We rent self-driving transport robots to electronics plants, where they carry circuit board magazines between lines. Each unit meets new users every few months and gets knocked about.
We need a battery-powered indoor robot with a rack on top, 500 a year.

1. Carry 200 kg on bases at least 300 mm square, centred within 200 mm lengthways and 50 mm sideways of the robot's middle.
2. Hold one magazine, 320 wide, 355 deep and 585 mm high, up to 10 kg, set down by hand. Its seat is at most 420 mm above the floor. Static charge must drain away.
3. Stay within 650 wide, 1,000 long and 1,150 mm high, and turn on the spot within 1.2 m.
4. Weigh no more than 90 kg empty, for our van lifts.
5. Reach 3.5 km/h, climb 5% slopes and cross 20 mm door sills, fully laden.
6. Detect people on every side. Stop fully laden on a level floor within 0.6 m, even if power fails. Have a stop button at standing height.
7. Work ten hours on a charge, driving a third of the time. Dry rooms, IP20, 24 V.
8. Charge from the mains and from our docks: two contacts side by side, 72 mm between centres, 41.5 mm above the floor, 25 A.
9. Let us exchange the rack. Our other top units use four M10 screws on 620 x 410 mm, and need 24 V and Ethernet.
10. Let trained staff push a stopped unit clear. Our yard must change a drive wheel or battery with hand tools in 30 minutes.
11. Cost us at most €22,000 each, with at most €60,000 of one-off tooling. The maker is a metal fabrication and machining shop. Its deburring barrel takes loose parts up to 300 mm long.

## Design

**Decisions**

1. **Start from 281 kg on a slope.** The robot is estimated at 81 kg, so it moves 281 kg laden. A 5% slope asks 281 x 9.81 x 0.05 = 138 N. Rolling at 1.5% adds 41 N, so the wheels must push with about 180 N.

2. **Turn about the middle.** Two driven wheels stand 445 mm apart, 37 mm behind the middle, and steer by their difference in speed. The farthest corner sweeps 537 mm from their midpoint, a circle of 1,075 mm. A steered wheel at one end with a fixed axle at the other, 295 mm from the middle, would sweep about 1,550 mm.

3. **Take the payload straight to the casters.** Four threaded steel pads stand on 30 mm square uprights, almost over the caster swivels (15 mm apart lengthways). Taking the load through the central tub would bend its 3 mm side floors across 133 mm, so the tub is left with the equipment, the lower covers and the push of the drive springs. With the load at the brief's limits and the robot at rest on an even floor, one caster takes about 0.61 x 1,962 + 64 = 1,260 N, or 129 kg. The bought casters are rated at 150 kg.

4. **Keep the drive wheels down over a sill.** With one caster pair on a 20 mm sill, rigid drive wheels would hang 10 mm clear going forward and 12.5 mm backing. Each therefore rides on its own sprung arm, pivoted 130 mm behind the axle. It can drop 16 mm and rise 21 mm between rubber buffers.
   - The spring gives 14.9 x (123 - 92) = 462 N at 57 mm from the pivot, which is 203 N at the wheel. The unit's weight makes it about 270 N.
   - More would lift the empty robot's rear casters in a ramped stop, as only 255 N of its 795 N rests on the casters. The spring brakes lift them anyway: 795 x 0.257 - 686 x 0.294 = 3 N m can't hold 288 N at the centre of mass, so the feet named in check 1 must catch this too.
   - Wheel and spring stand either side of the pivot's centre and tilt the arm with 270 x 17.5 + 462 x 35 = 21 N m. Bushes about 50 mm apart take some 420 N each from this. The pivot's vertical load, 462 - 203 = 259 N, adds about 130 N to one of them, which makes 4 MPa on 12 x 12 mm.

5. **Lift the motor above the belly.** The axle is 62.5 mm above the floor and the tub's underside 50 mm. A 90 mm motor on the axle would hang to 17.5 mm. Two spur stages, 18:81 and 17:68, move it forward and up, so its underside is at 52 mm on a level floor. Motor, brake and encoder are 72 mm long together and stop 3 mm from the tub wall, so the motor must be a flat one.

6. **Check the drive axis.** The ratio is 18:1. At 3,000 rpm the 125 mm wheel gives 1.09 m/s.
   - *Climbing:* 180 N asks 5.6 N m per wheel; the drive is rated at 10.
   - *Grip:* driving force unloads the leading arm. At a friction of 0.6 the pair pulls 324 / 1.305 = 248 N.
   - *Stopping:* going forward, braking loads the arm, so grip rises to 324 / 0.695 = 466 N. A ramp of 1.6 m/s² needs about 410 N, or 13 N m per wheel, against a 20 N m peak.
   - *Power failure:* spring brakes of 0.5 N m give 2 x 0.5 x 18 / 0.0625 = 288 N, twice the slope's 138 N.
   - *Gears:* at 20 N m the second stage carries 588 N. Tooth bending is only 588 / (14 x 1 x 0.303) = 139 MPa, but contact pressure reaches about 475 x √(588 / (14 x 17) x 1.25) = 835 MPa, so those gears are hardened 42CrMo4.
   - *Bearings:* the 17 mm bearing takes 270 x 71 / 34.5 = 556 N from the wheel's static load, against a dynamic rating of about 6,000 N.

7. **See all round through one slit.** One front scanner would leave the rear blind. Two 270° scanners hang at opposite corners, with their heads in a slit that runs round the body. The state lights share this slit. Cameras and ultrasonic sensors add to the view, and the stop button sits on the rack.

8. **Give the battery the middle.** A 24 V, 40 Ah pack is strapped between the tub walls. The drives' supply runs along the left wall and most signals along the right. Motor leads are tied on the arm and again on the hood, with a slack loop between. Two contactors in series feed the drives.

9. **Build the rack in aluminium.** It has about 8.1 m of 40 x 40 x 2 mm tube. Steel would add 12 kg and bring the robot to 93 kg, over the limit. The tubes under the deck leave gaps of at most 270 mm, so a 300 mm base always bears on at least one. The worst place is 80 mm from the middle, where its outer edge stands on the sheet, 60 mm from the next tube, with 1,962 x 60 / 210 = 561 N. That bends the 3 mm sheet to about 561 x 60 x 210 / 270 / 450 = 58 MPa, or 85 MPa beside the hand hole, against a yield of 160 MPa. A load over the middle tube bends a side tube to 1,962 x 289 / 478 x 620 / 4 / 3,670 = 50 MPa, where welding leaves 6063 about 65 MPa; shocks and fatigue there have to be worked out before release. Flared guides lead the magazine onto its seat with 0.5 mm each side. They are dissipative; a bonding lead, conductive tyres and a drag chain complete the path to the floor.

10. **Form the covers within the tooling budget.** An injection mould for the 890 x 580 mm top would take most or all of the €60,000. The covers are 3 mm ABS, thermoformed over four simple tools. One skirt shape serves both sides, with pivot notches at both ends. Each lower cover comes off by two M4 screws, so a damaged one is exchanged. The top cover sits on the frame; the pads stand 1 mm proud of it, so the rack clamps steel and not plastic.

**Making 500 a year**

- *Tub and brackets:* laser-cut and folded steel, without press dies. The drive hoods are 280 mm long, to fit the barrel. Longer tub walls and arms have their open edges chamfered by milling.
- *Load frame:* sawn steel tube and bar, with laser-cut seats and feet. The M10 threads are drilled after welding in one jig, so distortion does not move the 620 x 410 pattern.
- *Gear cases:* milled 6061 in two dowelled halves, with the main seats cut in one set-up.
- *Gears and shafts:* turned and hobbed; bearing seats ground, keyed bores reamed.
- *Rack:* sawn tube and laser-cut sheet, welded, then anodised; tubes that the welds close have drain holes.
- *Bought:* casters, motors, bearings, scanners, battery, switchgear and computer.

**Assembly and service**

1. Weld and coat the tub and load frame; build the drive units on the bench.
2. Fit trays, rails and most electrical units in the tub.
3. Lower the load frame on; two dowels locate it.
4. Bolt on the forks, pin in the drives, fit the droop stops, then set the spring preload from above.
5. Fit the rear casters, scanners, sensors, battery and harness.
6. Fit the lower covers, front casters, top cover and rack.

For a wheel change, a skirt and one M6 screw come off. On the bench, three M5 screws free a motor with its pinion while the gear case stays shut.

**Check against the brief**

1. *200 kg:* met by calculation at rest on an even floor within the stated area, once the magazine guides are unscrewed and packing lifts a flat base off the deck's bonding stud, which stands 9 mm high. Under the rack's cross bar a load with its packing can be 285 mm high at most. Missed where the floor lifts one caster: with all casters swung to the same side, the one nearest the load takes 0.72 x 1,962 + 0.59 x 255 = 1,560 N, or 159 kg, so casters rated above that are needed. Missed in a stop: with a load at the front limit, 1,962 x 0.057 + 795 x 0.257 - 745 x 0.294 = 97 N m about the front casters holds the rear down, 745 N being the push of the braked drive wheels. In the ramp of 1.6 m/s² the load's 320 N, taken only at deck height, already gives 320 x 0.363 = 116 N m, and a tall load gives more, so the rear casters lift. The deck's rear edge is weaker: with the casters swung round after backing, about 60 kg there lifts the front. Fixed feet under both ends, outside the casters, must catch the robot in either case. Their height has to be worked out together with the ramp and the sills: the drive wheels leave the floor once they have dropped 16 mm, so a foot at the nose, 188 mm ahead of the casters, may hang only 16 x 188 / 294 = 10 mm up, and a square sill is 20 mm high.
2. *Magazine:* met; seat at 374 mm. It passes the cross bar with only 2.5 mm to spare. The drain resistance is to be tested.
3. *Size:* met; 580 x 893 x 1,024 mm, turning in 1,075 mm.
4. *Mass:* not shown. The estimate is 81 kg, or about 83 kg with the larger pack, before feet and stronger casters; the pieces' masses must be added up against the 90 kg, and the first robot weighed.
5. *Speed:* met, 3.9 km/h forward; backing is to be held to 2.9 km/h. *Slope:* met at a friction of 0.6. *Sills:* missed for square ones, where the front casters would need over 1,000 N. Ramped sills must be taken at a run and are to be tested. Wedges 20 / 0.05 = 400 mm long on both sides would make a sill a 5% slope, climbed without a run; can the buyer have them laid at each plant?
6. *Stopping:* 0.51 m on the spring brakes going forward, and 0.31 m backing, where grip limits them to 248 N, both before their delay; to be tested. Backing at full speed would take 0.58 m, and a delay of about 20 ms would then miss 0.6 m, so the motor controller is to hold it to 0.8 m/s and the safety controller to watch it, settings that the model doesn't record yet: grip and rolling drag give (248 + 41) / 281 = 1.03 m/s², and 0.8² / (2 x 1.03) = 0.31 m. A load at the front limit may lift the drive wheels and lengthen the forward stop. Detection is to be validated. The button's top is at 1,024 mm.
7. *Ten hours:* missed on these figures. The pack allows 96 W on average. Listed electronics and lights take up to 69 W and driving about 21 W, before loudspeaker, relay and brake coils. The brake coils' 24 x 0.8 / 3 = 6.4 W already use up the rest, so the pack must grow: 50 Ah allows 120 W, but weighs about 2 kg more and has to find room under the bridge. Two contactor coils at perhaps 5 W each and a tenth of the 69 W lost in the converter would take 17 of the 24 W this leaves, so the draw has to be measured before the pack's size is fixed. *24 V:* met. *IP20:* to be tested, above all at the slit's corners.
8. *Charging:* met; contacts 72 mm between centres and 41.5 mm up, rated at 25 A, and a 15 A mains charger. The contact bar hangs to 33 mm above the floor, which is the weak spot at the foot of a steep ramp. The dock charges only while the robot is switched on.
9. *Exchange:* met, with the M10 pattern and both sockets. The stop button leaves with the rack, so another top unit must bring its own.
10. *Pushing:* met with power on and the stop button reset. With a flat battery the brakes stay shut, so staff first charge the unit through its mains inlet, with the main switch off and a 25 m extension lead, still to be added to the parts list. Ten minutes at 15 A give 15 x 24 / 6 = 60 Wh. Electronics, converter loss and brake coils take about 69 + 7 + 19 = 95 W, which leaves over half an hour to push it clear. An empty pack may take less current at first, so the wait is to be tested. *Wheel and battery times:* to be tested. The battery is slower, as rack, top cover and bridge come off first.
11. *Price and tooling:* not costed; both must be worked out from quotes for 500 a year before release. Laser-cut sheet, formed covers and the shared skirt serve them.

**Still able to tip, weak in the casters and short of charge**

The model that follows has neither the feet, the stronger casters nor the larger pack yet. All three hold up its release, and so does the buyer's answer on the wedges.

design.py (build123d, millimetres) builds the pieces and their assembly, and ends with product, the parts list, where each made piece names the folder of its shop programs. Its other words: bodies: what moves as one, the first standing still; joins: how the copies of a body hold; joints: a tree, each at 0 in the pose drawn; stops: copies that meet at the end of a range; couples: gears, screws, belts and cables; rolls: how it runs on the floor; springs: their two ends; order: each copy with the way it comes from, and how far; show: about six seconds of the product at work; along: threaded on before the wire is fixed; carries: the load of its use; yearly: how many are made in a year; spec: the ratings, loads, sizes and flows of such a product; drives: what moves each axis; tools: tool points with their payload; harnesses: wires and cables with their ends, holds and runs, cut to length. Part 1 of 4:

FILE: design.py
"""Autonomous mobile transport robot for 200 kg, with a rack for circuit board magazines. +y is forward, +x its right side."""
import math

from build123d import *


SIDES = (-1, 1)  # left, right; also rear, front
CORNERS = [(sx, sy) for sy in SIDES for sx in SIDES]  # rear left, rear right, front left, front right
EDGE_BREAK = 0.3  # on cut edges that a hand or a cable meets; pieces up to 300 long are tumbled instead

# ---- Covers
HALF_W, HALF_L, CORNER_R = 285, 439, 62
END_PANEL, SIDE_PANEL, BEVEL = 6, 5, 11  # the raised middle panels bring the body to 890 x 580
NOSE_Y = HALF_L + END_PANEL
SKIN, EDGE_R = 3, 6  # formed wall, outer radius of its edges
BELLY_Z, APRON_Z, BAND_Z, SHELF_Z, RIM_Z, TOP_Z = 50, 53, 135, 187, 232, 316
DRAFT = math.tan(math.radians(3))
SIDE_PANEL_Y = (253, 258)  # half widths at the rim and at the top
END_PANEL_X = {-1: ((99, 104), (112, 116)), 1: ((109, 94), (121, 116))}  # likewise, of the face and of its bevels' feet; the front one narrows upward
SEAM_Y, SEAM_GAP, SKIRT_IN_X = 381, 1, 228
APRON_X = (89, 74)  # half widths of an apron's face, top and bottom
REAR_ARCH = [(87, APRON_Z), (95, 102), (121, BAND_Z)]
FRONT_ARCH = [(86, APRON_Z), (124, BAND_Z)]
SIDE_ARCH = [(175, APRON_Z), (215, BAND_Z)]
RECESS, LEDGE_Z = 18, (68, 104)
VENT, VENT_Z = (22, 7), (109, 135, 161)
LAMP_X, LAMP_Z, LAMP = 158, 255, (48, 24, 9)
WINDOW_X, WINDOW_Z, WINDOW = 170, 289, (100, 19, 4)
SIDE_LAMP_Y, SIDE_WINDOW_Y, PANE_T = 310, 325, 2
LAMP_HOLE, LAMP_EYES, CAMERA_HOLE, CAMERA_EYES = 20, (-11, 11), 15, (0, -14, 14)  # behind the lenses and the front windows
SONAR_X, SONAR_Z, SONAR_D = 103, 227, 28
ROOM = 3  # at least, between what the tub carries and what the load frame carries
KNOB_Z, KNOB_HOLE = 268, 48
SERVICE_Y, SERVICE_Z, SERVICE_HOLE = -170, 262, 36  # in the right side: mains inlet, brake release and power button
STRIP_Z, STRIP_H, STRIP_T, STRIP_LEG = 307, 15, 9, 103
OPENINGS = [(-147.5, 278.5, 70, 37), (-172.25, 141, 36.5, 61)]  # for a top module's plugs: x, y and sizes
BAND_H, BAND_D, BAND_MID_Z, END_BAND, SIDE_BAND = 40, 7, 210, 310, 520  # the light bands in the slit

# ---- Wheels
WHEEL_R, WHEEL_W, HALF_TRACK, AXLE_Y = 62.5, 32, 222.5, -37
CASTER_X, CASTER_Y, CASTER_H, TRAIL = 203, 295, 155, 38
CASTER_PLATE, CASTER_HOLES = (105, 85, 3), (80, 60)
SCANNER_X, SCANNER_Y, SCANNER_Z, SCANNER_R, OPTICS_R = 224, 379, (167, 305), 51, 45

# ---- Load frame: four M10 on 620 x 410
PAD_X, PAD_Y, PAD, PAD_TOP = 205, 310, 32, 317

FRAME_TUBE, FRAME_TOP, SEAT_T = (30, 2, 3), TOP_Z - SKIN, 8  # side, wall and corner radius of the tube
FRAME_Z, FRAME_MID = FRAME_TOP - FRAME_TUBE[0], FRAME_TOP - FRAME_TUBE[0] / 2
FRAME_END, FRAME_HOLE_Z = PAD_Y + FRAME_TUBE[0] / 2, 293
SEAT_REACH, FLOOR_HOLE = 45, 13  # a caster seat's inner edge; the floors' holes for M8 are cut before welding, and locate nothing
FOOT_DOWEL, LOCATOR_D = (6, 16), 6.3  # the outer dowel of each pivot foot locates the frame on the tub, in a hole drilled after welding
POST_TUBE, FOOT_W = (20, 30), 54
SIDE_HOLES = [OPENINGS[1][1] + s * 26 for s in SIDES]  # for the module socket; in the right tube, turned over, for the service bracket
HANGER_X, HANGER_HOLES, HANGER_T = (110, 170), (125, 155), 3  # where scanner and switch brackets meet the cross tubes
SCANNER_HOLES = [(-30, 0), (15, -26), (15, 26)]
SWITCH_OUT = 27  # from the middle of the corner's arc

# ---- Tub
SHEET, THIN, THICK, CAGE_T = 2, 1.5, 3, 1
TUB_X, TUB_Y, TUB_TOP, TUB_END_Z, FLANGE_X = 70, 368, 275, 228, 100
TUB_FLOOR_Z, BAY_Z = BELLY_Z + SHEET, CASTER_H + THICK
HOOD_Y, HOOD_X, HOOD_Z, BAY_X = 140, 220, 185, 256
PORT, PORT_Y, PORT_Z, HOOD_PORT = (70, 40, 15), (-322, -168, 168, 322), 240, (111, -106)  # cable ways with grommets, clear of the battery
CLINCH_D, STUD_D, RIVET_NUT = 5.4, 4, (7, 12)  # holes for M4 clinch nuts and studs; hole and length of M5 rivet nuts
WALL_TIE_Y, WALL_TIE_Z, WALL_SLOTS = (-260, -135, -60, 60, 128, 260), 205, 10
WALL_HOLDS = [(y, WALL_TIE_Z - WALL_SLOTS / 2) for y in WALL_TIE_Y]  # tie slots through which a wall is screwed down for chamfering
DATA_TIE_Y, AERIAL_TIE_Y, DATA_TIE_Z = (40, -95, -245), (268, 105, -55, -222), 257
FLANGE_TIE_X, FLANGE_TIE_Y, FRAME_TIE_Y, SWITCH_TIE_X = 83, (-245, -125, 120, 180, 245), (170, 60, -50), -145
LAMP_TIE_Y, MAINS_TIE_Y = 278, -242
PANEL_Z, PANEL_HOLES, PANEL_X = (179, 235), [(-45, 185), (45, 185)], PAD_X + POST_TUBE[0] / 2 + THIN
END_CLEAT, SIDE_CLEAT, CLEAT_X, CLEAT_Y = (50, 77), (40, 63), 158, 215  # width and reach of the brackets bonded into the lower covers
TRAY_X, TRAY_Y, TRAY_Z = 64, (140, 356), 150  # a tray drops in 4 clear of each wall and 2 clear of the grommets
LEDGE_X, TRAY_HOLE_X, TRAY_HOLE_Y = 51, 58, {-1: (148, 348), 1: (148, 268)}
BRIDGE_X, BRIDGE_W = 84, 50
BEAM_X, BEAM_Y, BEAM_HOLE = 170, 417, (86, 354)  # the sensor bracket at each end
CAMERA_X, CAMERA_Y, CAMERA_HOLES = 144, 401, (-8, 8)
CAMERA_TIE, SENSOR_TIE = (52, 402), (82, 382)
RAIL_X, RAIL_Y, RAIL_H, RAIL_L, LONG_RAIL_Y, LONG_RAIL_L = 145, 195, 7.5, 100, 25, 190
DEEP_RAIL_X, DEEP_RAIL_Y, DEEP_RAIL_H, DEEP_RAIL_L = 143, -190, 15, 92  # lifts the rear units over the pivot feet
CAGE_X, CAGE_Y, CAGE_HOLES = (84, 189), (-80, 95), [(91, -60), (91, 75)]
BATTERY, STRAP_W, STRAP_Y, FOAM_T = (132, 220, 160), 30, 125, 2  # the foam is 3 thick, squeezed by a third
CONTROLLER_AT, CONTROLLER_HOLES = (-145, 15), (70, 113)
CHARGER_Y, CHARGER_HOLES = -248, (80, 196)
COMPUTER_Y, COMPUTER_HOLES = 222, (90, 64)
BOARD_Y, BOARD, BOARD_HOLES, STANDOFF = 316, (116, 76, 1.6), (106, 66), 8
CORNER_UNIT, CORNER_HOLES = (111, 301), [(0, -38), (0, 38)]  # router and loudspeaker
SERVICE_X, SERVICE_PITCH, INLET, BUTTON_HOLE = 274, 40, (27.5, 20), 22.5
INLET_Y, RELEASE_Y, POWER_Y = (SERVICE_Y + k * SERVICE_PITCH for k in (-1, 0, 1))
SERVICE_WEB_Z, SERVICE_FLOOR_Z, SERVICE_EARTH_AT = SERVICE_Z + 20, RIM_Z + 6, (246, -224)
INLET_L, INLET_GROOVE, BOOT_L, BOOT_NECK = 22, 17, 44, 8  # from the panel's face; the neck grips the lead's sleeve
DOCK_Y, DOCK_HOLES = 335, [(-45, 350), (45, 350)]
DOCK_PORT, MAINS_PORT, DOCK_PORT_D = (170, 186), (-255, 231), 24
CHAIN_AT, EARTH_AT, LUG_T, LOCK_T = (32, -335), (130, -275), 1.6, 0.8
BOND_AT, BOND_HOLE, DECK_BOND_AT = (-88, 150), (-52, 165), (-68, 222)  # the rack's bonding lead: on the tub, through the top cover, on the deck
GUSSET_Y, GUSSET_H = 52.5, (42, 10)  # from the caster; at the wall and at the tip

# ---- Drive units: distances from the robot's middle, and places from the axle along the gear train
TRAIN_ANGLE, BACKLASH = 25, 0.08
FIRST, SECOND = (0.8, 18, 81), (1, 17, 68)  # module, pinion, wheel: 18 to 1 in all
LAY_U = SECOND[0] * (SECOND[1] + SECOND[2]) / 2
MOTOR_U = LAY_U + FIRST[0] * (FIRST[1] + FIRST[2]) / 2
CASE_X, CASE_FLOOR, CASE_H, LID_T, ARM_T = 145, 10, 36, 15, 8
FLOOR_X, LID_X = CASE_X + CASE_FLOOR, CASE_X + CASE_H
ARM_X, WHEEL_X = LID_X + LID_T, HALF_TRACK - WHEEL_W / 2
FIRST_W, SECOND_W, GEAR_GAP = 9, 14, 1
CASE_SCREWS, CASE_DOWELS, CASE_SINK = [(u, s * 43) for u in (4, 56) for s in SIDES], [(20, s * 43) for s in SIDES], 7
JACK_HOLES = [(38, s * 43) for s in SIDES]  # M5, to lift the lid off its sealant
MOTOR_PILOT, MOTOR_PCD, MOTOR_SINK, PINION_WELL = 22, 40, 9, 25
MOTOR_D, MOTOR_L, BRAKE_L, ENCODER_L, PIN_Z = 90, 40, 20, 12, 24.5
BEARINGS = {"6900": (10, 22, 6, 13.8), "6902": (15, 28, 7, 19.2), "6003": (17, 35, 10, 22.8)}  # ISO 15: bore, outside, width; inner ring
SEAL, PRESS, PLAY, SEAT_PLAY, FLOAT = (24, 32, 4), 0.03, 0.04, 0.02, 0.2
LAY_SEAT, GEAR_SEAT, WHEEL_SEAT = 12, 20, 17
KEYS = {LAY_SEAT: (4, 8, 2.5), GEAR_SEAT: (6, 12, 3.5), WHEEL_SEAT: (5, 28, 3)}  # DIN 6885 A: width, length, depth in the shaft
HUB_R, END_WASHER = 55, (6.6, 24, 3)
PIVOT_Y, PIVOT_Z, PIVOT_D, SLEEVE_D, BUSH = AXLE_Y - 130, 66, 12, 24, (16, 12, 20, 2)
FORK_X, FORK_GAP, FORK_T, FORK_H, FORK_HOLES, END_PLAY = PAD_X, 63, 6, 45, (36, 26), 0.4
FORK_WEB, FORK_TIP, FORK_R = CASTER_H - FORK_T - PIVOT_Z, 16, 6  # above and below the pin; inside radius
FORK_DOWELS = [(s * FORK_HOLES[0] / 2, 0) for s in SIDES]
SLEEVE_L = FORK_GAP - 2 * BUSH[3] - 2 * END_PLAY
DROOP, BUMP, BOSS_R = -7, 9.5, 20  # degrees: the drive wheel 16 below and 21 above the line of the casters
BUFFER_D, BUFFER_H, BUFFER_STUD, BUFFER_AT = 25, 10, (6, 12, 2), (ARM_X + ARM_T / 2, -40)  # stud: thread, length and its plate
DROOP_Y, DROOP_Z, DROOP_SCREW_Z = 111, 62, (88, 108)  # the buffer under the arm's nose, and its bracket's screws
SPRING_X, SPRING_Y = 170, PIVOT_Y + 57
SPRING_WIRE, SPRING_D, SPRING_COILS, SPRING_FREE, SPRING_L = 5, 40, 10, 123, 92  # 14.9 N/mm, 460 N as fitted
CUP_T, CUP_SPIGOT, CUP_BORE = 4, (29, 10), 7.5
SPRING_SEAT_Z, SPRING_TOP_Z = PIVOT_Z - CUP_T, PIVOT_Z + SPRING_L + CUP_T  # the backs of the two cups
ADJUSTER, ADJUSTER_DOG, SPRING_PAD = (10, 45), (7, 5), 30  # ISO 4028
LEAD_TIE_X = {"encoder": (83, 100), "brake": (101, 117), "motor": (124, 134)}  # on the arm, and on the hood
TIE_BAR_Y, TIE_BAR_Z, TIE_PLATE_Y, TIE_PLATE_Z, TIE_SLOTS = -62, 119, -129, 212, 9

# ---- Rack
RACK_TUBE, BAR_TUBE, PLATE_T, DECK_T, KICK_Z = (40, 2, 3), (30, 2, 3), 3, 3, 406
POST_X, POST_Y, SHORT_TOP, TALL_TOP, SIDE_RAIL_Z, TOP_RAIL_Z, BAR_Y = 259, 380, 652, 917, 628, 892, -27
RACK_Z, HALF_TUBE = PAD_TOP + PLATE_T, RACK_TUBE[0] / 2
BASE_Z, DECK_Z = RACK_Z + HALF_TUBE, RACK_Z + RACK_TUBE[0]
RACK_X, RACK_Y = POST_X - HALF_TUBE, POST_Y - HALF_TUBE  # between the posts
DECK_REAR, DECK_RELIEF = -POST_Y - HALF_TUBE + 3, 8
BOX_X, BOX, BOX_HOLES = -140, (130, 80, 80), [(-45, -20), (45, -20)]
RACK_WASHER, ACCESS_D = (10.5, 25, 4), 26  # DIN 7349
RACK_HOLE = 14  # 2 each way round an M10; these holes and the pads' threads are all drilled after welding
DRAIN_D, DRAIN_IN = 8, 15  # vents for welding and drains for anodising, and their distance from a tube's end
CORD_X, CORD_Z, LINER_Z, CORD_HOLE = -172, 346, 332, 14  # the stop button's cable through the tubes
MAGAZINE_AT, MAGAZINE, MAGAZINE_PLATE = (-42, 168), (320, 355, 585), 14
RUNNER_H, RUNNER_W, RUNNER_L, RUNNER_LIP = 11, 24, 240, (6, 12, 22)  # lip: thickness, flare and height
RUNNER_HOLES, COUNTERSINK, GUIDE_GRIP = [(s * 90, -RUNNER_W / 2) for s in SIDES], 11, RUNNER_H - 1  # M4, sunk under the seat
HAND_SLOT, HAND_SLOTS = (68, 70, 8), [(s * 63, -52) for s in SIDES]  # in the magazine's top plate
GUIDE_X, SLOT_PITCH, FIRST_SLOT = (-92, 128), 10, 36  # the magazine's slotted walls


# ======== Sketches and features that many pieces use


def level(z):
    return Plane.XY.offset(z)


def across(y):
    """A plane square to y; its sketch axes are x and z, and it faces the rear."""
    return Plane.XZ.offset(-y)


def along(x):
    """A plane square to x; its sketch axes are y and z."""
    return Plane.YZ.offset(x)


def outline(points):
    """A face through (u, v) or (u, v, corner radius)."""
    if sum(a[0] * b[1] - a[1] * b[0] for a, b in zip(points, points[1:] + points[:1])) < 0:
        points = points[::-1]
    spots, corners = [Vector(p[0], p[1]) for p in points], []
    for before, at, after, point in zip(spots[-1:] + spots, spots, spots[1:] + spots[:1], points):
        radius, back, on = sum(point[2:]), (before - at).normalized(), (after - at).normalized()
        half = math.radians(back.get_angle(on)) / 2
        leg, crown = radius / math.tan(half), radius / math.sin(half) - radius
        corners.append([at + back * leg, at + (back + on).normalized() * crown, at + on * leg] if radius else [at])
    edges = []
    for corner, following in zip(corners, corners[1:] + corners[:1]):
        if len(corner) > 1:
            edges.append(Edge.make_three_point_arc(*corner))
        edges.append(Edge.make_line(corner[-1], following[0]))
    return Face(Wire(edges))


def shifted(points, by):
    """An open line of points, moved to its left."""
    spots = [Vector(p[0], p[1]) for p in points]
    lefts = [Vector(0, 0, 1).cross(b - a).normalized() for a, b in zip(spots, spots[1:])]
    moved = [p + (m + n) * (by / (1 + m.dot(n))) for p, m, n in zip(spots, lefts[:1] + lefts, lefts + lefts[-1:])]
    return [(p.X, p.Y) for p in moved]


def turns_left(a, b, c):
    return (b[0] - a[0]) * (c[1] - b[1]) > (b[1] - a[1]) * (c[0] - b[0])


def both_halves(points):
    return points + [(-p[0], *p[1:]) for p in reversed(points)]


def pad(plane, face, amount, mode=Mode.ADD, at=((0, 0),), both=False):
    """Extrudes a face from a plane, once at each place."""
    with BuildSketch(plane, mode=Mode.PRIVATE) as sketch:
        with Locations(*at):
            add(face)
    extrude(sketch.sketch, amount=amount, dir=plane.z_dir, both=both, mode=mode)


def cut(plane, face, amount, at=((0, 0),), both=False):
    pad(plane, face, amount, Mode.SUBTRACT, at, both)


def disc(d):
    return Face(Wire.make_circle(d / 2))


def oblong(w, h, r=0):
    return outline([(-w / 2, -h / 2, r), (w / 2, -h / 2, r), (w / 2, h / 2, r), (-w / 2, h / 2, r)])


def span(u0, u1, v0, v1, r=0):
    return outline([(u0, v0, r), (u1, v0, r), (u1, v1, r), (u0, v1, r)])


def polar(r, degrees, about=(0, 0)):
    return about[0] + r * math.cos(math.radians(degrees)), about[1] + r * math.sin(math.radians(degrees))


def hexagon(flats):
    return outline([polar(flats / math.sqrt(3), 60 * k) for k in range(6)])


def grid(w, h, about=(0, 0)):
    return [(about[0] + sx * w / 2, about[1] + sy * h / 2) for sx, sy in CORNERS]


def around(at, places):
    return [(at[0] + x, at[1] + y) for x, y in places]


def spun(points, mode=Mode.ADD):
    """Revolves a profile of (radius, z) about z."""
    revolve(Plane.XZ * outline(points), Axis.Z, mode=mode)


def bent(points, t, r=None):
    """The section of a folded sheet: one of its sides runs through the points, and the metal lies to the left."""
    r, lefts = r or t, [turns_left(*three) for three in zip(points, points[1:], points[2:])]
    near = [0, *(r + t if left else r for left in lefts), 0]
    far = [0, *(r if left else r + t for left in lefts), 0]
    return outline([(*p, q) for p, q in zip(points, near)] + [(*p, q) for p, q in zip(shifted(points, t), far)][::-1])


def stepped(steps, lead=0.5):
    """The profile of a shaft from (diameter, length) steps, with a lead-in at each end."""
    points, z = [], 0
    for d, length in steps:
        points += [(d / 2, z), (d / 2, z + length)]
        z += length
    first, last = points[0][0], points[-1][0]
    return [(first - lead, 0), (first, lead), *points[1:-1], (last, z - lead), (last - lead, z)]


def ring_profile(bore, outside, width, lead=0.3):
    r, q = bore / 2, outside / 2
    return [(r, lead), (r + lead, 0), (q - lead, 0), (q, lead), (q, width - lead), (q - lead, width), (r + lead, width), (r, width - lead)]


def ring(bore, outside, width, lead=0.3):
    with BuildPart() as part:
        spun(ring_profile(bore, outside, width, lead))
    return part.part


def tube(plane, section, length):
    side, wall, r = section
    pad(plane, oblong(side, side, r), length / 2, both=True)
    cut(plane, oblong(side - 2 * wall, side - 2 * wall, r - wall), length / 2, both=True)


def plain_tube(plane, section, length):
    with BuildPart() as part:
        tube(plane, section, length)
    return part.part


def facing(point, way, turn=0):
    """A place whose z points the given way."""
    return Plane(point, z_dir=way).location * Rot(Z=turn)


UP, DOWN, FORE, AFT, RIGHT, LEFT = (0, 0, 1), (0, 0, -1), (0, 1, 0), (0, -1, 0), (1, 0, 0), (-1, 0, 0)


# ======== Covers: thermoformed ABS, trimmed on the router

def wall_y(z):
    """The outside of the top cover's end wall, which leans in by its draft."""
    return HALF_L - (z - RIM_Z) * DRAFT


def top_plan(z, inset):
    rise, back = (z - RIM_Z) / (TOP_Z - RIM_Z), inset + (z - RIM_Z) * DRAFT
    half = []
    for sy in SIDES:
        face, foot, side = (low + (high - low) * rise for low, high in (*END_PANEL_X[sy], SIDE_PANEL_Y))
        quarter = shifted([(HALF_W + SIDE_PANEL, 0), (HALF_W + SIDE_PANEL, side), (HALF_W, side + BEVEL), (HALF_W, HALF_L),
                           (foot, HALF_L), (face, NOSE_Y), (0, NOSE_Y)], back)[1:-1]
        quarter[2] += (CORNER_R - back,)
        half += [(p[0], sy * p[1], *p[2:]) for p in quarter[::sy]]
    return level(z) * outline(both_halves(half))


def top_hull(inset, foot=RIM_Z):
    with BuildPart() as hull:
        loft([top_plan(foot, inset), top_plan(TOP_Z - inset, inset)], ruled=True)
        fillet(hull.faces().sort_by(Axis.Z)[-1].edges(), EDGE_R - inset)
    return hull.part


KNOB_PLANE = Plane((CORNER_R - HALF_W, CORNER_R - HALF_L, KNOB_Z), x_dir=(1, -1, 0), z_dir=(-1, -1, 0))
TOP_CUTS = [(oblong(PAD + 2, PAD + 2, 4), grid(2 * PAD_X, 2 * PAD_Y))] + [(oblong(w, l, 3), [(x, y)]) for x, y, w, l in OPENINGS] + [(disc(CORD_HOLE), [BOND_HOLE])]


def wall_holes():
    """Diameter, mouth and way in of each opening in the walls. All are round, so that one drill jig cuts them while the cover lies flat."""
    ends = [(SONAR_D + 2 * ROOM, SONAR_X, SONAR_Z)] + [(LAMP_HOLE, LAMP_X + dx, LAMP_Z) for dx in LAMP_EYES]
    return ([(d, (sx * x, sy * NOSE_Y, z), (0, -sy, 0)) for sx, sy in CORNERS for d, x, z in ends]
            + [(CAMERA_HOLE, (s * CAMERA_X + dx, HALF_L, WINDOW_Z), AFT) for s in SIDES for dx in CAMERA_EYES]
            + [(LAMP_HOLE, (sx * HALF_W, sy * SIDE_LAMP_Y + dy, LAMP_Z), (-sx, 0, 0)) for sx, sy in CORNERS for dy in LAMP_EYES]
            + [(SERVICE_HOLE, (HALF_W + SIDE_PANEL, y, SERVICE_Z), LEFT) for y in (INLET_Y, RELEASE_Y, POWER_Y)]
            + [(KNOB_HOLE, KNOB_PLANE.origin + KNOB_PLANE.z_dir * CORNER_R, -KNOB_PLANE.z_dir)])


WALL_HOLE_L = 18


def make_top_cover():
    outside, inside = top_hull(0), top_hull(SKIN, RIM_Z - 1)
    with BuildPart() as cover:
        add(outside)
        add(inside, mode=Mode.SUBTRACT)
        for face, places in TOP_CUTS:
            cut(level(TOP_Z), face, -SKIN, places)
        for d, mouth, way in wall_holes():
            cut(Plane(mouth, z_dir=way), disc(d), WALL_HOLE_L)
    return cover.part


def lower_outline(arch, reach, inset):
    """A lower cover seen from outside: the band, and the apron or skirt that hangs from it."""
    line = [(0, arch[0][1]), *arch, (reach, BAND_Z), (reach, SHELF_Z), (0, SHELF_Z)]
    radii = [12 - inset if turns_left(*three) else 12 + inset for three in zip(line, line[1:], line[2:])]
    return outline(both_halves([(*p, r) for p, r in zip(shifted(line, inset)[1:-1], radii)]))


def apron_x(z):
    return APRON_X[1] + (APRON_X[0] - APRON_X[1]) * (z - APRON_Z) / (SHELF_Z - APRON_Z)


def cheek_x(z):
    """The rim of the front apron's recess."""
    return 62 + 0.24 * (z - APRON_Z)


def end_plan(z, inset, front):
    back, edge = SEAM_Y - 30, cheek_x(z) + 12 if front else apron_x(z)
    line = [(HALF_W + (HALF_L - CORNER_R - back) * DRAFT, back), (HALF_W - CORNER_R * DRAFT, HALF_L), (edge + (26 if front else 13), HALF_L), (edge, NOSE_Y)]
    line += [(cheek_x(z), NOSE_Y), (cheek_x(z) - RECESS, NOSE_Y - RECESS), (0, NOSE_Y - RECESS)] if front else [(0, NOSE_Y)]
    radii = [0, CORNER_R - inset, 8 + inset, 9 - inset, 9 - inset, 5 + inset]
    points = [(*p, r) for p, r in zip(shifted(line, inset)[:-1], radii)]
    return level(z) * outline(both_halves([(points[0][0], back)] + points[1:]))


def ledge(inset):
    """The sloping sill of the front apron's recess."""
    with BuildPart() as sill:
        pad(along(0), outline([(NOSE_Y - 1 - inset, APRON_Z + 4 + inset, EDGE_R - inset), (NOSE_Y - 1 - inset, LEDGE_Z[0] - inset / 4, EDGE_R - inset),
                               (NOSE_Y - RECESS - 4 - inset, LEDGE_Z[1] - inset / 4), (NOSE_Y - RECESS - 10, APRON_Z + 4 + inset)]), HALF_W, both=True)
        pad(across(HALF_L), outline(both_halves([(cheek_x(z) + 5, z) for z in (BELLY_Z, BAND_Z)])), 40, Mode.INTERSECT, both=True)
    return sill.part


def end_hull(inset, front, back=SEAM_Y):
    sill = ledge(inset)
    with BuildPart() as rim:
        loft([across(y) * lower_outline(FRONT_ARCH if front else REAR_ARCH, HALF_W + 30, inset + (y - SEAM_Y) * DRAFT) for y in (SEAM_Y - 40, NOSE_Y + 5)], ruled=True)
    with BuildPart() as hull:
        loft([end_plan(z, inset, front) for z in (APRON_Z - 10, SHELF_Z + 10)], ruled=True)
        add(rim.part, mode=Mode.INTERSECT)
        fronts = [f for f in hull.faces() if abs(f.normal_at().Z) < 0.25 and (f.normal_at().Y > 0.2 or abs(f.center().X) > HALF_W - 10)]
        fillet([e for f in fronts for e in f.edges() if (e @ 0.5).Y > SEAM_Y - 29 and sum(e in g.edges() for g in fronts) == 1], EDGE_R - inset)
        if front:
            add(sill)
        split(bisect_by=across(back), keep=Keep.BOTTOM)
    return hull.part


VENTS = [Pos(s * (cheek_x(z) - RECESS / 2), z) * Rot(Z=90 - s * 13.5) * oblong(*VENT, 3) for s in SIDES for z in VENT_Z]
SCANNER_WELL = Pos(-SCANNER_X, SCANNER_Y) * disc(2 * OPTICS_R + 6)


def end_cover(front):
    outside, inside = end_hull(0, front), end_hull(SKIN, front, SEAM_Y - 1)
    with BuildPart() as cover:
        add(outside)
        add(inside, mode=Mode.SUBTRACT)
        cut(level(SHELF_Z - 8), SCANNER_WELL, 15)
        for vent in VENTS if front else ():
            cut(across(NOSE_Y), vent, RECESS + 6)
    return cover.part


def make_front_cover():
    return end_cover(True)


def make_rear_cover():
    return end_cover(False)


def skirt_hull(inset, back=SKIRT_IN_X):
    with BuildPart() as hull:
        loft([along(x) * lower_outline(SIDE_ARCH, SEAM_Y + 25, inset + (x - HALF_W) * DRAFT) for x in (back, HALF_W - inset)], ruled=True)
        fillet(hull.faces().sort_by(Axis.X)[-1].edges(), EDGE_R - inset)
    return hull.part


NOTCH_X, NOTCH_TOP = (SKIRT_IN_X - 20, HALF_TRACK + 30), PIVOT_Z + 28
WHEEL_NOTCH = span(*NOTCH_X, PIVOT_Y - 9, 9 - PIVOT_Y, 9)
PIVOT_NOTCHES = [Pos(Y=s * (PIVOT_Y - 15)) * span(*NOTCH_X, -27, 27, 9) for s in SIDES]  # at both ends, as one skirt serves both sides
FORK_NOTCHES = [Pos(CASTER_X, s * CASTER_Y) * disc(142) for s in SIDES]


def make_side_skirt():
    outside, inside = skirt_hull(0), skirt_hull(SKIN, SKIRT_IN_X - 1)
    with BuildPart() as skirt:
        add(outside)
        add(inside, mode=Mode.SUBTRACT)
        pad(level(0), oblong(3 * HALF_W, 2 * (SEAM_Y - SEAM_GAP)), RIM_Z, Mode.INTERSECT)
        cut(level(SHELF_Z - 8), Rot(Z=180) * SCANNER_WELL, 15)
        cut(level(BELLY_Z - 5), WHEEL_NOTCH, 12)
        for notch in PIVOT_NOTCHES:
            cut(level(0), notch, NOTCH_TOP)
        for notch in FORK_NOTCHES:
            cut(level(BAND_Z - 5), notch, 12)
    return skirt.part


def strip_section():
    """The corner strip's section, as radius from the middle of the corner and height."""
    r, half = CORNER_R - (STRIP_Z - RIM_Z) * DRAFT, STRIP_H / 2
    return outline([(r + half * DRAFT, -half), (r + STRIP_T, -half, 5), (r + STRIP_T, half, 5), (r - half * DRAFT, half)])


def make_corner_strip():
    with BuildPart() as strip:
        revolve(Plane.XZ * strip_section(), Axis.Z, 90)
        pad(Plane.XZ, strip_section(), STRIP_LEG)
        pad(Plane.YZ, strip_section(), -STRIP_LEG)
    return strip.part


def pane(w, h, r):
    with BuildPart() as part:
        pad(Plane.XY, oblong(w, h, r), PANE_T)  # bonded onto the wall
    return part.part


def make_lamp_lens():
    return pane(*LAMP)


def make_window():
    return pane(*WINDOW)


def cleat(width, reach):
    with BuildPart() as part:
        pad(along(0), bent([(-reach - 9, 0), (0, 0), (0, 24)], THICK), width / 2, both=True)
        cut(Plane.XY, disc(4.5), THICK, [(0, -reach)])
    return part.part


def make_cover_cleat():
    return cleat(*END_CLEAT)


def make_side_cleat():
    return cleat(*SIDE_CLEAT)


BAND_SECTION = both_halves([(BAND_H / 2, BAND_D), (BAND_H / 2, 0), (BAND_H / 2 - 5, 0), (BAND_H / 2 - 5, 2), (BAND_H / 2 - 2, 2), (BAND_H / 2 - 2, BAND_D - 2)])


def diffuser(length):
    with BuildPart() as part:
        pad(along(0), outline(BAND_SECTION), length / 2, both=True)
    return part.part


def make_end_diffuser():
    return diffuser(END_BAND)


def make_side_diffuser():
    return diffuser(SIDE_BAND)


# ======== Tub: laser-cut and folded steel, with clinch nuts, welded, deburred and powder coated

def make_tub_floor():
    with BuildPart() as floor:
        pad(along(0), bent([(-TUB_Y, TUB_END_Z), (-TUB_Y, BELLY_Z), (TUB_Y, BELLY_Z), (TUB_Y, TUB_END_Z)], SHEET), TUB_X - SHEET, both=True)
        cut(across(0), disc(CLINCH_D), TUB_Y, PANEL_HOLES, both=True)
        cut(level(BELLY_Z), disc(STUD_D), SHEET, [(0, s * STRAP_Y) for s in SIDES])
        cut(level(BELLY_Z), disc(CLINCH_D), SHEET, [CHAIN_AT])
        cut(level(BELLY_Z), disc(5.5), SHEET, DOCK_HOLES)
        cut(level(BELLY_Z), oblong(42, 22, 4), SHEET, [(0, DOCK_Y)])
    return floor.part


def tub_wall(side):
    foot, web = along(side * (TUB_X - SHEET)), side * SHEET
    line = [(FLANGE_X, TUB_TOP), (TUB_X - SHEET, TUB_TOP), (TUB_X - SHEET, BELLY_Z)]
    with BuildPart() as wall:
        pad(across(0), bent([(side * x, z) for x, z in line[::side]], SHEET), TUB_Y, both=True)
        cut(foot, oblong(*PORT), web, [(y, PORT_Z) for y in PORT_Y])
        cut(foot, oblong(7, 3, 1), web, [(y, z + s * WALL_SLOTS / 2) for ys, z in ((WALL_TIE_Y, WALL_TIE_Z), (DATA_TIE_Y, DATA_TIE_Z)) for y in ys for s in SIDES])  # bridges for cable ties
        cut(level(TUB_TOP), oblong(3, 7, 1), -SHEET, [(side * FLANGE_TIE_X + s * 4, y) for y in FLANGE_TIE_Y for s in SIDES])
        cut(level(TUB_TOP), disc(CLINCH_D), -SHEET, [(side * BEAM_HOLE[0], s * BEAM_HOLE[1]) for s in SIDES])
        cut(level(TUB_TOP), disc(CLINCH_D), -SHEET, [(side * BRIDGE_X, 0)])
        if side < 0:
            cut(level(TUB_TOP), disc(CLINCH_D), -SHEET, [(-x, y) for x, y in CAGE_HOLES])
            cut(level(TUB_TOP), disc(STUD_D), -SHEET, [BOND_AT])
            cut(foot, oblong(7, 3, 1), web, [(y, DATA_TIE_Z + s * WALL_SLOTS / 2) for y in AERIAL_TIE_Y for s in SIDES])
        else:
            cut(foot, disc(DOCK_PORT_D), web, [DOCK_PORT, MAINS_PORT])
    return wall.part


def make_left_wall():
    return tub_wall(-1)


def make_right_wall():
    return tub_wall(1)


def rail_holes(x, y, length):
    return [(x, y + s * (length / 2 - 10)) for s in SIDES]


def drive_hood(side):
    """A lip stiffens its outer edge, where the buffer sits."""
    relief, lip = 7, [(HOOD_X, HOOD_Z - 18), (HOOD_X, HOOD_Z), (HOOD_X - 10, HOOD_Z)]
    with BuildPart() as hood:
        pad(along(side * TUB_X), bent([(HOOD_Y, BELLY_Z), (HOOD_Y, HOOD_Z), (-HOOD_Y, HOOD_Z), (-HOOD_Y, BELLY_Z)], THICK), side * (HOOD_X - relief - TUB_X))
        pad(across(0), bent([(side * x, z) for x, z in lip[::side]], THICK), HOOD_Y - 10, both=True)
        cut(across(-HOOD_Y), span(side * (ARM_X - 10), side * HALF_W, 0, PIVOT_Z + BOSS_R + 14, 5), -THICK)  # the arm passes
        cut(across(HOOD_Y), disc(6.6), THICK, [(side * BUFFER_AT[0], z) for z in DROOP_SCREW_Z])
        cut(level(HOOD_Z), disc(11), -THICK, [(side * SPRING_X, SPRING_Y)])
        cut(level(HOOD_Z), oblong(*PORT), -THICK, [(side * HOOD_PORT[0], HOOD_PORT[1])])
        cut(level(HOOD_Z), disc(6.6), -THICK, [(side * BUFFER_AT[0], BUFFER_AT[1])])
        cut(level(HOOD_Z), disc(CLINCH_D), -THICK, grid(*CONTROLLER_HOLES, CONTROLLER_AT) if side < 0 else rail_holes(RAIL_X, LONG_RAIL_Y, LONG_RAIL_L))
    return hood.part


def make_left_hood():
    return drive_hood(-1)


def make_right_hood():
    return drive_hood(1)


def tie_slots(k, v):
    return [(xs[k] + s * TIE_SLOTS / 2, v) for xs in LEAD_TIE_X.values() for s in SIDES]


def make_tie_plate():
    """It stands behind a hood's cable way and holds the motor's three leads."""
    near, far, top = LEAD_TIE_X["encoder"][1] - 10, LEAD_TIE_X["motor"][1] + 10, TIE_PLATE_Z + 8
    with BuildPart() as plate:
        pad(across(0), outline([(near, HOOD_Z), (far, HOOD_Z), (far, top, 4), (near, top, 4)]), THICK / 2, both=True)
        cut(across(0), oblong(3, 7, 1), THICK, tie_slots(1, TIE_PLATE_Z), both=True)
    return plate.part


CLEAT_HOLES = [(CLEAT_X, HALF_L - SKIN - END_CLEAT[1]), (HALF_W - SKIN - SIDE_CLEAT[1], CLEAT_Y)]
BAY_HOLES = CLEAT_HOLES + around(CORNER_UNIT, CORNER_HOLES)


def side_floor(end):
    """It is clamped between a caster and its seat on the load frame. Their faces are masked in coating, so the clamp bonds them too."""
    pad(Plane.XY, outline([(TUB_X, end * HOOD_Y), (BAY_X, end * HOOD_Y, 8), (BAY_X, end * TUB_Y, 25), (TUB_X, end * TUB_Y)]), THICK / 2, both=True)
    cut(Plane.XY, disc(FLOOR_HOLE), THICK, grid(*CASTER_HOLES, (CASTER_X, end * CASTER_Y)), both=True)
    cut(Plane.XY, disc(CLINCH_D), THICK, [(x, end * y) for x, y in BAY_HOLES], both=True)


def make_bay_floor():
    """Drawn for the front right; turned over, it serves the left."""
    with BuildPart() as floor:
        side_floor(1)
        cut(Plane.XY, disc(CLINCH_D), THICK, rail_holes(RAIL_X, RAIL_Y, RAIL_L), both=True)
    return floor.part


def make_rear_floor():
    """Drawn for the right, and turned over for the left."""
    inner, outer = around((FORK_X, PIVOT_Y), FORK_DOWELS)
    with BuildPart() as floor:
        side_floor(-1)
        cut(Plane.XY, oblong(FLOOR_HOLE, FORK_HOLES[1] + FLOOR_HOLE, 6), THICK, [inner], both=True)
        cut(Plane.XY, disc(FLOOR_HOLE), THICK, around(outer, [(0, s * FORK_HOLES[1] / 2) for s in SIDES]), both=True)
        cut(Plane.XY, disc(LOCATOR_D), THICK, [outer], both=True)
        cut(Plane.XY, disc(CLINCH_D), THICK, rail_holes(DEEP_RAIL_X, DEEP_RAIL_Y, DEEP_RAIL_L), both=True)
        cut(Plane.XY, disc(STUD_D), THICK, [EARTH_AT], both=True)
    return floor.part


def make_gusset():
    tip = BAY_X - 11
    with BuildPart() as gusset:
        pad(across(0), outline([(TUB_X, 0), (tip, 0), (tip, -GUSSET_H[1], 4), (TUB_X, -GUSSET_H[0])]), THICK / 2, both=True)
    return gusset.part


def make_tray_ledge():
    """Welded to a wall from below. One piece serves all four places, with nuts in the two holes that its tray uses."""
    near, far = TRAY_Y
    with BuildPart() as strip:
        pad(Plane.XY, outline([(LEDGE_X, near, 4), (TUB_X - SHEET, near), (TUB_X - SHEET, far), (LEDGE_X, far, 4)]), SHEET / 2, both=True)
        cut(Plane.XY, disc(CLINCH_D), SHEET, [(TRAY_HOLE_X, y) for y in sorted({*TRAY_HOLE_Y[-1], *TRAY_HOLE_Y[1]})], both=True)
    return strip.part


def tray_holes(end):
    return [(s * TRAY_HOLE_X, end * y) for s in SIDES for y in TRAY_HOLE_Y[end]]


def tray(end):
    pad(level(TRAY_Z), span(-TRAY_X, TRAY_X, *(end * y for y in TRAY_Y), 4), -SHEET)
    cut(level(TRAY_Z), disc(5.5), -SHEET, tray_holes(end))


def make_front_tray():
    with BuildPart() as part:
        tray(1)
        cut(level(TRAY_Z), disc(CLINCH_D), -SHEET, grid(*COMPUTER_HOLES, (0, COMPUTER_Y)))
        cut(level(TRAY_Z), disc(4.2), -SHEET, grid(*BOARD_HOLES, (0, BOARD_Y)))  # for clinch standoffs
    return part.part


def make_rear_tray():
    with BuildPart() as part:
        tray(-1)
        cut(level(TRAY_Z), disc(CLINCH_D), -SHEET, grid(*CHARGER_HOLES, (0, CHARGER_Y)))
        cut(level(TRAY_Z), oblong(70, 150, 10), -SHEET, [(0, CHARGER_Y)])  # air and mains lead
    return part.part


def make_end_panel():
    """The black wall of the slit; it turns in behind the scanner, and round the other corner."""
    x, y = PAD_X + FRAME_TUBE[0] / 2 + ROOM, TUB_Y
    with BuildPart() as panel:
        pad(level(PANEL_Z[0]), bent([(-x + 36, FRAME_END + 2), (-END_BAND / 2 - 5, y), (x, y), (x, PAD_Y - 10)], THIN), PANEL_Z[1] - PANEL_Z[0])
        cut(across(y), disc(4.5), -THIN, PANEL_HOLES)
        cut(across(y), oblong(18, 10, 2), -THIN, [(END_BAND / 2 - 25, BAND_MID_Z)])
    return panel.part


def make_side_panel():
    half = PAD_Y - FRAME_TUBE[0] / 2
    with BuildPart() as panel:
        pad(along(PANEL_X), span(-half, half, HOOD_Z + 3, PANEL_Z[1]), -THIN)  # clear of the hood, so that the frame stands on its seats
        cut(along(PANEL_X), oblong(18, 10, 2), -THIN, [(s * (SIDE_BAND / 2 - 25), BAND_MID_Z) for s in SIDES])
    return panel.part


def make_battery_strap():
    y, z = BATTERY[1] / 2 + 0.5, BATTERY[2] + FOAM_T
    with BuildPart() as strap:
        pad(along(0), bent([(-STRAP_Y - 9, 0), (-y, 0), (-y, z), (y, z), (y, 0), (STRAP_Y + 9, 0)], THIN), STRAP_W / 2, both=True)
        cut(Plane.XY, disc(5.5), THIN, [(0, s * STRAP_Y) for s in SIDES])
    return strap.part


SPLITTER_HOLES = [(-52, 0), (52, 0)]


def make_bridge():
    with BuildPart() as bridge:
        pad(Plane.XY, oblong(2 * BRIDGE_X + 16, BRIDGE_W, 4), SHEET)
        cut(Plane.XY, disc(4.5), SHEET, [(s * BRIDGE_X, 0) for s in SIDES])
        cut(Plane.XY, disc(CLINCH_D), SHEET, SPLITTER_HOLES)
    return bridge.part


def make_shield_cage():
    (near, far), (rear, front) = CAGE_X, CAGE_Y
    mesh = [(-near - 20 - 11 * i, rear + 12 + 11 * k + 5.5 * (i % 2)) for i in range(7) for k in range(14)]
    with BuildPart() as cage:
        pad(along(-near), bent([(rear, TUB_TOP), (front, TUB_TOP), (front, HOOD_Z + 3)], CAGE_T), near - far)
        cut(across(front - 4), span(-FLANGE_X - 2, 0, 0, TOP_Z), -10)  # passes the wall's flange
        cut(level(TUB_TOP), span(-BRIDGE_X - 9, 0, -BRIDGE_W / 2 - 1, BRIDGE_W / 2 + 1, 2), CAGE_T)
        cut(level(TUB_TOP), disc(7), CAGE_T, mesh)
        cut(level(TUB_TOP), disc(4.5), CAGE_T, [(-x, y) for x, y in CAGE_HOLES])
    return cage.part


def make_sensor_bracket():
    y = BEAM_Y - SHEET
    with BuildPart() as bracket:
        pad(along(0), bent([(BEAM_HOLE[1] - 12, TUB_TOP), (y, TUB_TOP), (y, SONAR_Z - 14)], SHEET), BEAM_X, both=True)
        cut(level(TUB_TOP), span(-TUB_X + 4, TUB_X - 4, FRAME_END, BEAM_Y - 27, 8), SHEET)
        cut(level(TUB_TOP), span(-HALF_W, 2 * ROOM - BEAM_X, FRAME_END, BEAM_Y - 12, 4), SHEET)  # clears the scanner
        for x0, x1 in ((-HALF_W, -SONAR_X - 16), (-SONAR_X + 16, SONAR_X - 16), (SONAR_X + 16, HALF_W)):  # only two tabs reach into the slit
            cut(across(BEAM_Y), span(x0, x1, SHELF_Z, RIM_Z + 4, 4), SHEET)
        cut(across(BEAM_Y), disc(18.5), SHEET, [(s * SONAR_X, SONAR_Z) for s in SIDES])
        cut(across(BEAM_Y), disc(10.5), SHEET, [(x, LAMP_Z) for x in (-LAMP_X, 0, LAMP_X)])  # lamps and aerial
        cut(level(TUB_TOP), disc(5.5), SHEET, [(s * BEAM_HOLE[0], BEAM_HOLE[1]) for s in SIDES])
        cut(level(TUB_TOP), oblong(7, 3, 1), SHEET, [p for x, y in (CAMERA_TIE, SENSOR_TIE) for p in grid(2 * x, 8, (0, y))])  # bridges for cable ties
        cut(level(TUB_TOP), disc(3.4), SHEET, [(s * CAMERA_X + dx, CAMERA_Y) for s in SIDES for dx in CAMERA_HOLES])
    return bracket.part


FRAME_OUT, SIDE_LAMP_X = PAD_X + FRAME_TUBE[0] / 2, HALF_W - HALF_L + BEAM_Y


def make_lamp_bracket():
    """The origin is the lamp's seat."""
    with BuildPart() as bracket:
        pad(along(0), bent([(FRAME_OUT - SIDE_LAMP_X, 16), (-SHEET, 16), (-SHEET, -11)], SHEET), 11, both=True)
        cut(across(0), disc(10.5), SHEET)
    return bracket.part


def make_service_bracket():
    """A pan whose floor and ends keep fingers in the slit away from the backs of inlet and switches."""
    web, floor, face, half, bend = SERVICE_WEB_Z, SERVICE_FLOOR_Z, SERVICE_X - SHEET, SERVICE_PITCH + 26, SHEET + 0.5
    rear, front = (SERVICE_Y + s * (half + bend) for s in SIDES)
    with BuildPart() as bracket:
        pad(across(SERVICE_Y), bent([(FRAME_OUT, FRAME_TOP - 4), (FRAME_OUT, web), (face, web), (face, floor), (FRAME_OUT, floor)], SHEET), half, both=True)
        pad(level(floor + bend), bent([(FRAME_OUT, front), (face, front), (face, rear), (FRAME_OUT, rear)], SHEET), web - floor - 2 * bend)
        cut(along(FRAME_OUT), disc(5.5), SHEET, [(-y, FRAME_MID) for y in SIDE_HOLES])
        cut(level(web), disc(STUD_D), SHEET, [SERVICE_EARTH_AT])
        cut(along(SERVICE_X), oblong(*INLET, 1), -SHEET, [(INLET_Y, SERVICE_Z)])  # IEC 60320 C14, snap-in
        cut(along(SERVICE_X), disc(BUTTON_HOLE), -SHEET, [(RELEASE_Y, SERVICE_Z), (POWER_Y, SERVICE_Z)])
    return bracket.part


def hanger(side):
    """The flange by which a corner bracket is screwed to the front cross tube."""
    top = SCANNER_Z[1] + HANGER_T
    pad(along(side * HANGER_X[0]), bent([(FRAME_END + 14, top), (FRAME_END, top), (FRAME_END, FRAME_Z + 1)], HANGER_T), side * (HANGER_X[1] - HANGER_X[0]))
    cut(across(FRAME_END), disc(5.5), -HANGER_T, [(side * x, FRAME_HOLE_Z) for x in HANGER_HOLES])


SCANNER_PLACE = Pos(-SCANNER_X, SCANNER_Y, SCANNER_Z[1])


def make_scanner_bracket():
    top, y = level(SCANNER_Z[1]), FRAME_END + 14
    with BuildPart() as bracket:
        hanger(-1)
        pad(top, outline([(-HANGER_X[0], y), (-HANGER_X[0], y + 10), polar(SCANNER_R - 1, 45, (-SCANNER_X, SCANNER_Y)), (-SCANNER_X, SCANNER_Y), (-SCANNER_X, y)]), HANGER_T)
        pad(top, disc(2 * SCANNER_R - 2), HANGER_T, at=[(-SCANNER_X, SCANNER_Y)])
        cut(Plane(SCANNER_PLACE), disc(5.5), HANGER_T, SCANNER_HOLES)
    return bracket.part


SWITCH_CORNER = Pos(HALF_W - CORNER_R, HALF_L - CORNER_R) * Rot(Z=-45)  # as drawn at the front right; fitted half a turn round


def make_switch_bracket():
    z, y, half = SCANNER_Z[1], FRAME_END + 14, 32
    ends = [(SWITCH_CORNER * Pos(s * half, SWITCH_OUT - 12)).position for s in SIDES]
    face = Plane(SWITCH_CORNER * across(SWITCH_OUT).location)
    with BuildPart() as bracket:
        hanger(1)
        pad(level(z), outline([(HANGER_X[0], y), (HANGER_X[0], y + 10), *((p.X, p.Y) for p in ends), (HANGER_X[1] + 60, y)]), HANGER_T)
        pad(Plane(SWITCH_CORNER * along(0).location), bent([(SWITCH_OUT - 12, z), (SWITCH_OUT, z), (SWITCH_OUT, RIM_Z + 4)], HANGER_T), half, both=True)
        cut(face, disc(BUTTON_HOLE), -HANGER_T, [(0, KNOB_Z)])
    return bracket.part


# ======== Load frame: welded steel tube, black. It takes the payload straight to the four casters

def make_load_pad():
    height = PAD_TOP - FRAME_Z
    with BuildPart() as block:
        pad(Plane.XY, oblong(PAD, PAD, 3), height)
        cut(Plane.XY, disc(10), height)  # M10 x 1.5 - 6H
    return block.part


def make_frame_side():
    with BuildPart() as side:
        tube(across(0), FRAME_TUBE, 2 * PAD_Y - PAD)
        cut(along(FRAME_TUBE[0] / 2), disc(RIVET_NUT[0]), -FRAME_TUBE[1], [(y, 0) for y in SIDE_HOLES])
    return side.part


TOP_BOX_HOLES = (-24, 24)


def make_frame_cross():
    half, z = FRAME_TUBE[0] / 2, FRAME_HOLE_Z - FRAME_Z - FRAME_TUBE[0] / 2
    with BuildPart() as cross:
        tube(along(0), FRAME_TUBE, 2 * PAD_X - PAD)
        cut(across(half), disc(RIVET_NUT[0]), FRAME_TUBE[1], [(s * x, z) for x in HANGER_HOLES for s in SIDES])
        cut(across(-half), disc(RIVET_NUT[0]), -FRAME_TUBE[1], [(OPENINGS[0][0] + dx, z) for dx in TOP_BOX_HOLES])
    return cross.part


def make_upright():
    return plain_tube(Plane.XY, FRAME_TUBE, FRAME_Z - BAY_Z - SEAT_T)


def make_caster_seat():
    with BuildPart() as seat:
        pad(Plane.XY, span(-CASTER_PLATE[0] / 2, CASTER_PLATE[0] / 2, -SEAT_REACH, CASTER_PLATE[1] / 2, 10), SEAT_T)
        cut(Plane.XY, disc(8), SEAT_T, grid(*CASTER_HOLES))
        cut(Plane.XY, disc(9), SEAT_T, [(0, PAD_Y - CASTER_Y)])  # vents the upright
    return seat.part


def make_pivot_post():
    (wide, long), (_, wall, r), height = POST_TUBE, FRAME_TUBE, FRAME_Z - BAY_Z - SEAT_T
    with BuildPart() as post:
        pad(Plane.XY, oblong(wide, long, r), height)
        cut(Plane.XY, oblong(wide - 2 * wall, long - 2 * wall, r - wall), height)
    return post.part


def make_pivot_foot():
    with BuildPart() as foot:
        pad(Plane.XY, oblong(FOOT_W, FORK_H, 6), SEAT_T)
        cut(Plane.XY, disc(8), SEAT_T, grid(*FORK_HOLES))
        cut(Plane.XY, disc(FOOT_DOWEL[0] - PRESS), SEAT_T, FORK_DOWELS)  # reamed after welding: they place the tub and set the drive wheel's toe
        cut(Plane.XY, disc(9), SEAT_T)  # vents the post
    return foot.part

# ======== Rack: aluminium, deburred, welded with 5356 and anodised. Deck and plate are only stitch welded, so that their laps rinse out

def make_rack_plate():
    with BuildPart() as plate:
        pad(Plane.XY, oblong(2 * HALF_W + 2, 2 * HALF_L + 2, CORNER_R - 4), PLATE_T)
        cut(Plane.XY, oblong(2 * RACK_X - 10, 2 * PAD_Y - 40, 10), PLATE_T)
        cut(Plane.XY, disc(RACK_HOLE), PLATE_T, grid(2 * PAD_X, 2 * PAD_Y))
        cut(Plane.XY, disc(DRAIN_D), PLATE_T, grid(2 * POST_X, 2 * POST_Y) + grid(2 * (RACK_X - DRAIN_IN), 2 * (RACK_Y - DRAIN_IN)))
    return plate.part


def drains(half):
    return [(s * (half - DRAIN_IN), 0) for s in SIDES]


def make_rack_side():
    with BuildPart() as side:
        tube(across(0), RACK_TUBE, 2 * RACK_Y)
        cut(Plane.XY, disc(DRAIN_D), -HALF_TUBE, [(x, y) for y, x in drains(RACK_Y)])
    return side.part


def make_rack_cross():
    with BuildPart() as cross:
        tube(along(0), RACK_TUBE, 2 * RACK_X)
        cut(Plane.XY, disc(DRAIN_D), -HALF_TUBE, drains(RACK_X))
    return cross.part


def make_rack_sill():
    with BuildPart() as sill:
        tube(along(0), RACK_TUBE, 2 * RACK_X)
        cut(across(0), disc(CORD_HOLE), HALF_TUBE, [(CORD_X, LINER_Z - BASE_Z)], both=True)
        cut(across(0), disc(DRAIN_D), HALF_TUBE, drains(RACK_X))
    return sill.part


def make_rack_bearer():
    pads = [(s * PAD_X, 0) for s in SIDES]
    with BuildPart() as bearer:
        tube(along(0), RACK_TUBE, 2 * RACK_X)
        cut(Plane.XY, disc(RACK_HOLE), -HALF_TUBE, pads)
        cut(Plane.XY, disc(ACCESS_D), HALF_TUBE, pads)
        cut(across(0), disc(CORD_HOLE), HALF_TUBE, [(CORD_X, LINER_Z - BASE_Z)], both=True)
    return bearer.part


def make_top_rail():
    with BuildPart() as rail:
        tube(along(0), RACK_TUBE, 2 * RACK_X)
        for d, depth in ((5.5, HALF_TUBE), (11, -HALF_TUBE)):
            cut(Plane.XY, disc(d), depth, [(BOX_X + dx, 0) for dx, _ in BOX_HOLES])
        cut(Plane.XY, disc(DRAIN_D), -HALF_TUBE, drains(RACK_X))
    return rail.part


def make_short_post():
    return plain_tube(Plane.XY, RACK_TUBE, SHORT_TOP - RACK_Z)


def make_tall_post():
    return plain_tube(Plane.XY, RACK_TUBE, TALL_TOP - RACK_Z)


def make_cable_post():
    with BuildPart() as post:
        tube(Plane.XY, RACK_TUBE, TALL_TOP - RACK_Z)
        cut(across(0), disc(CORD_HOLE), -HALF_TUBE, [(0, CORD_Z - (TALL_TOP + RACK_Z) / 2)])
    return post.part


def make_cross_bar():
    return plain_tube(along(0), BAR_TUBE, 2 * POST_X + BAR_TUBE[0])
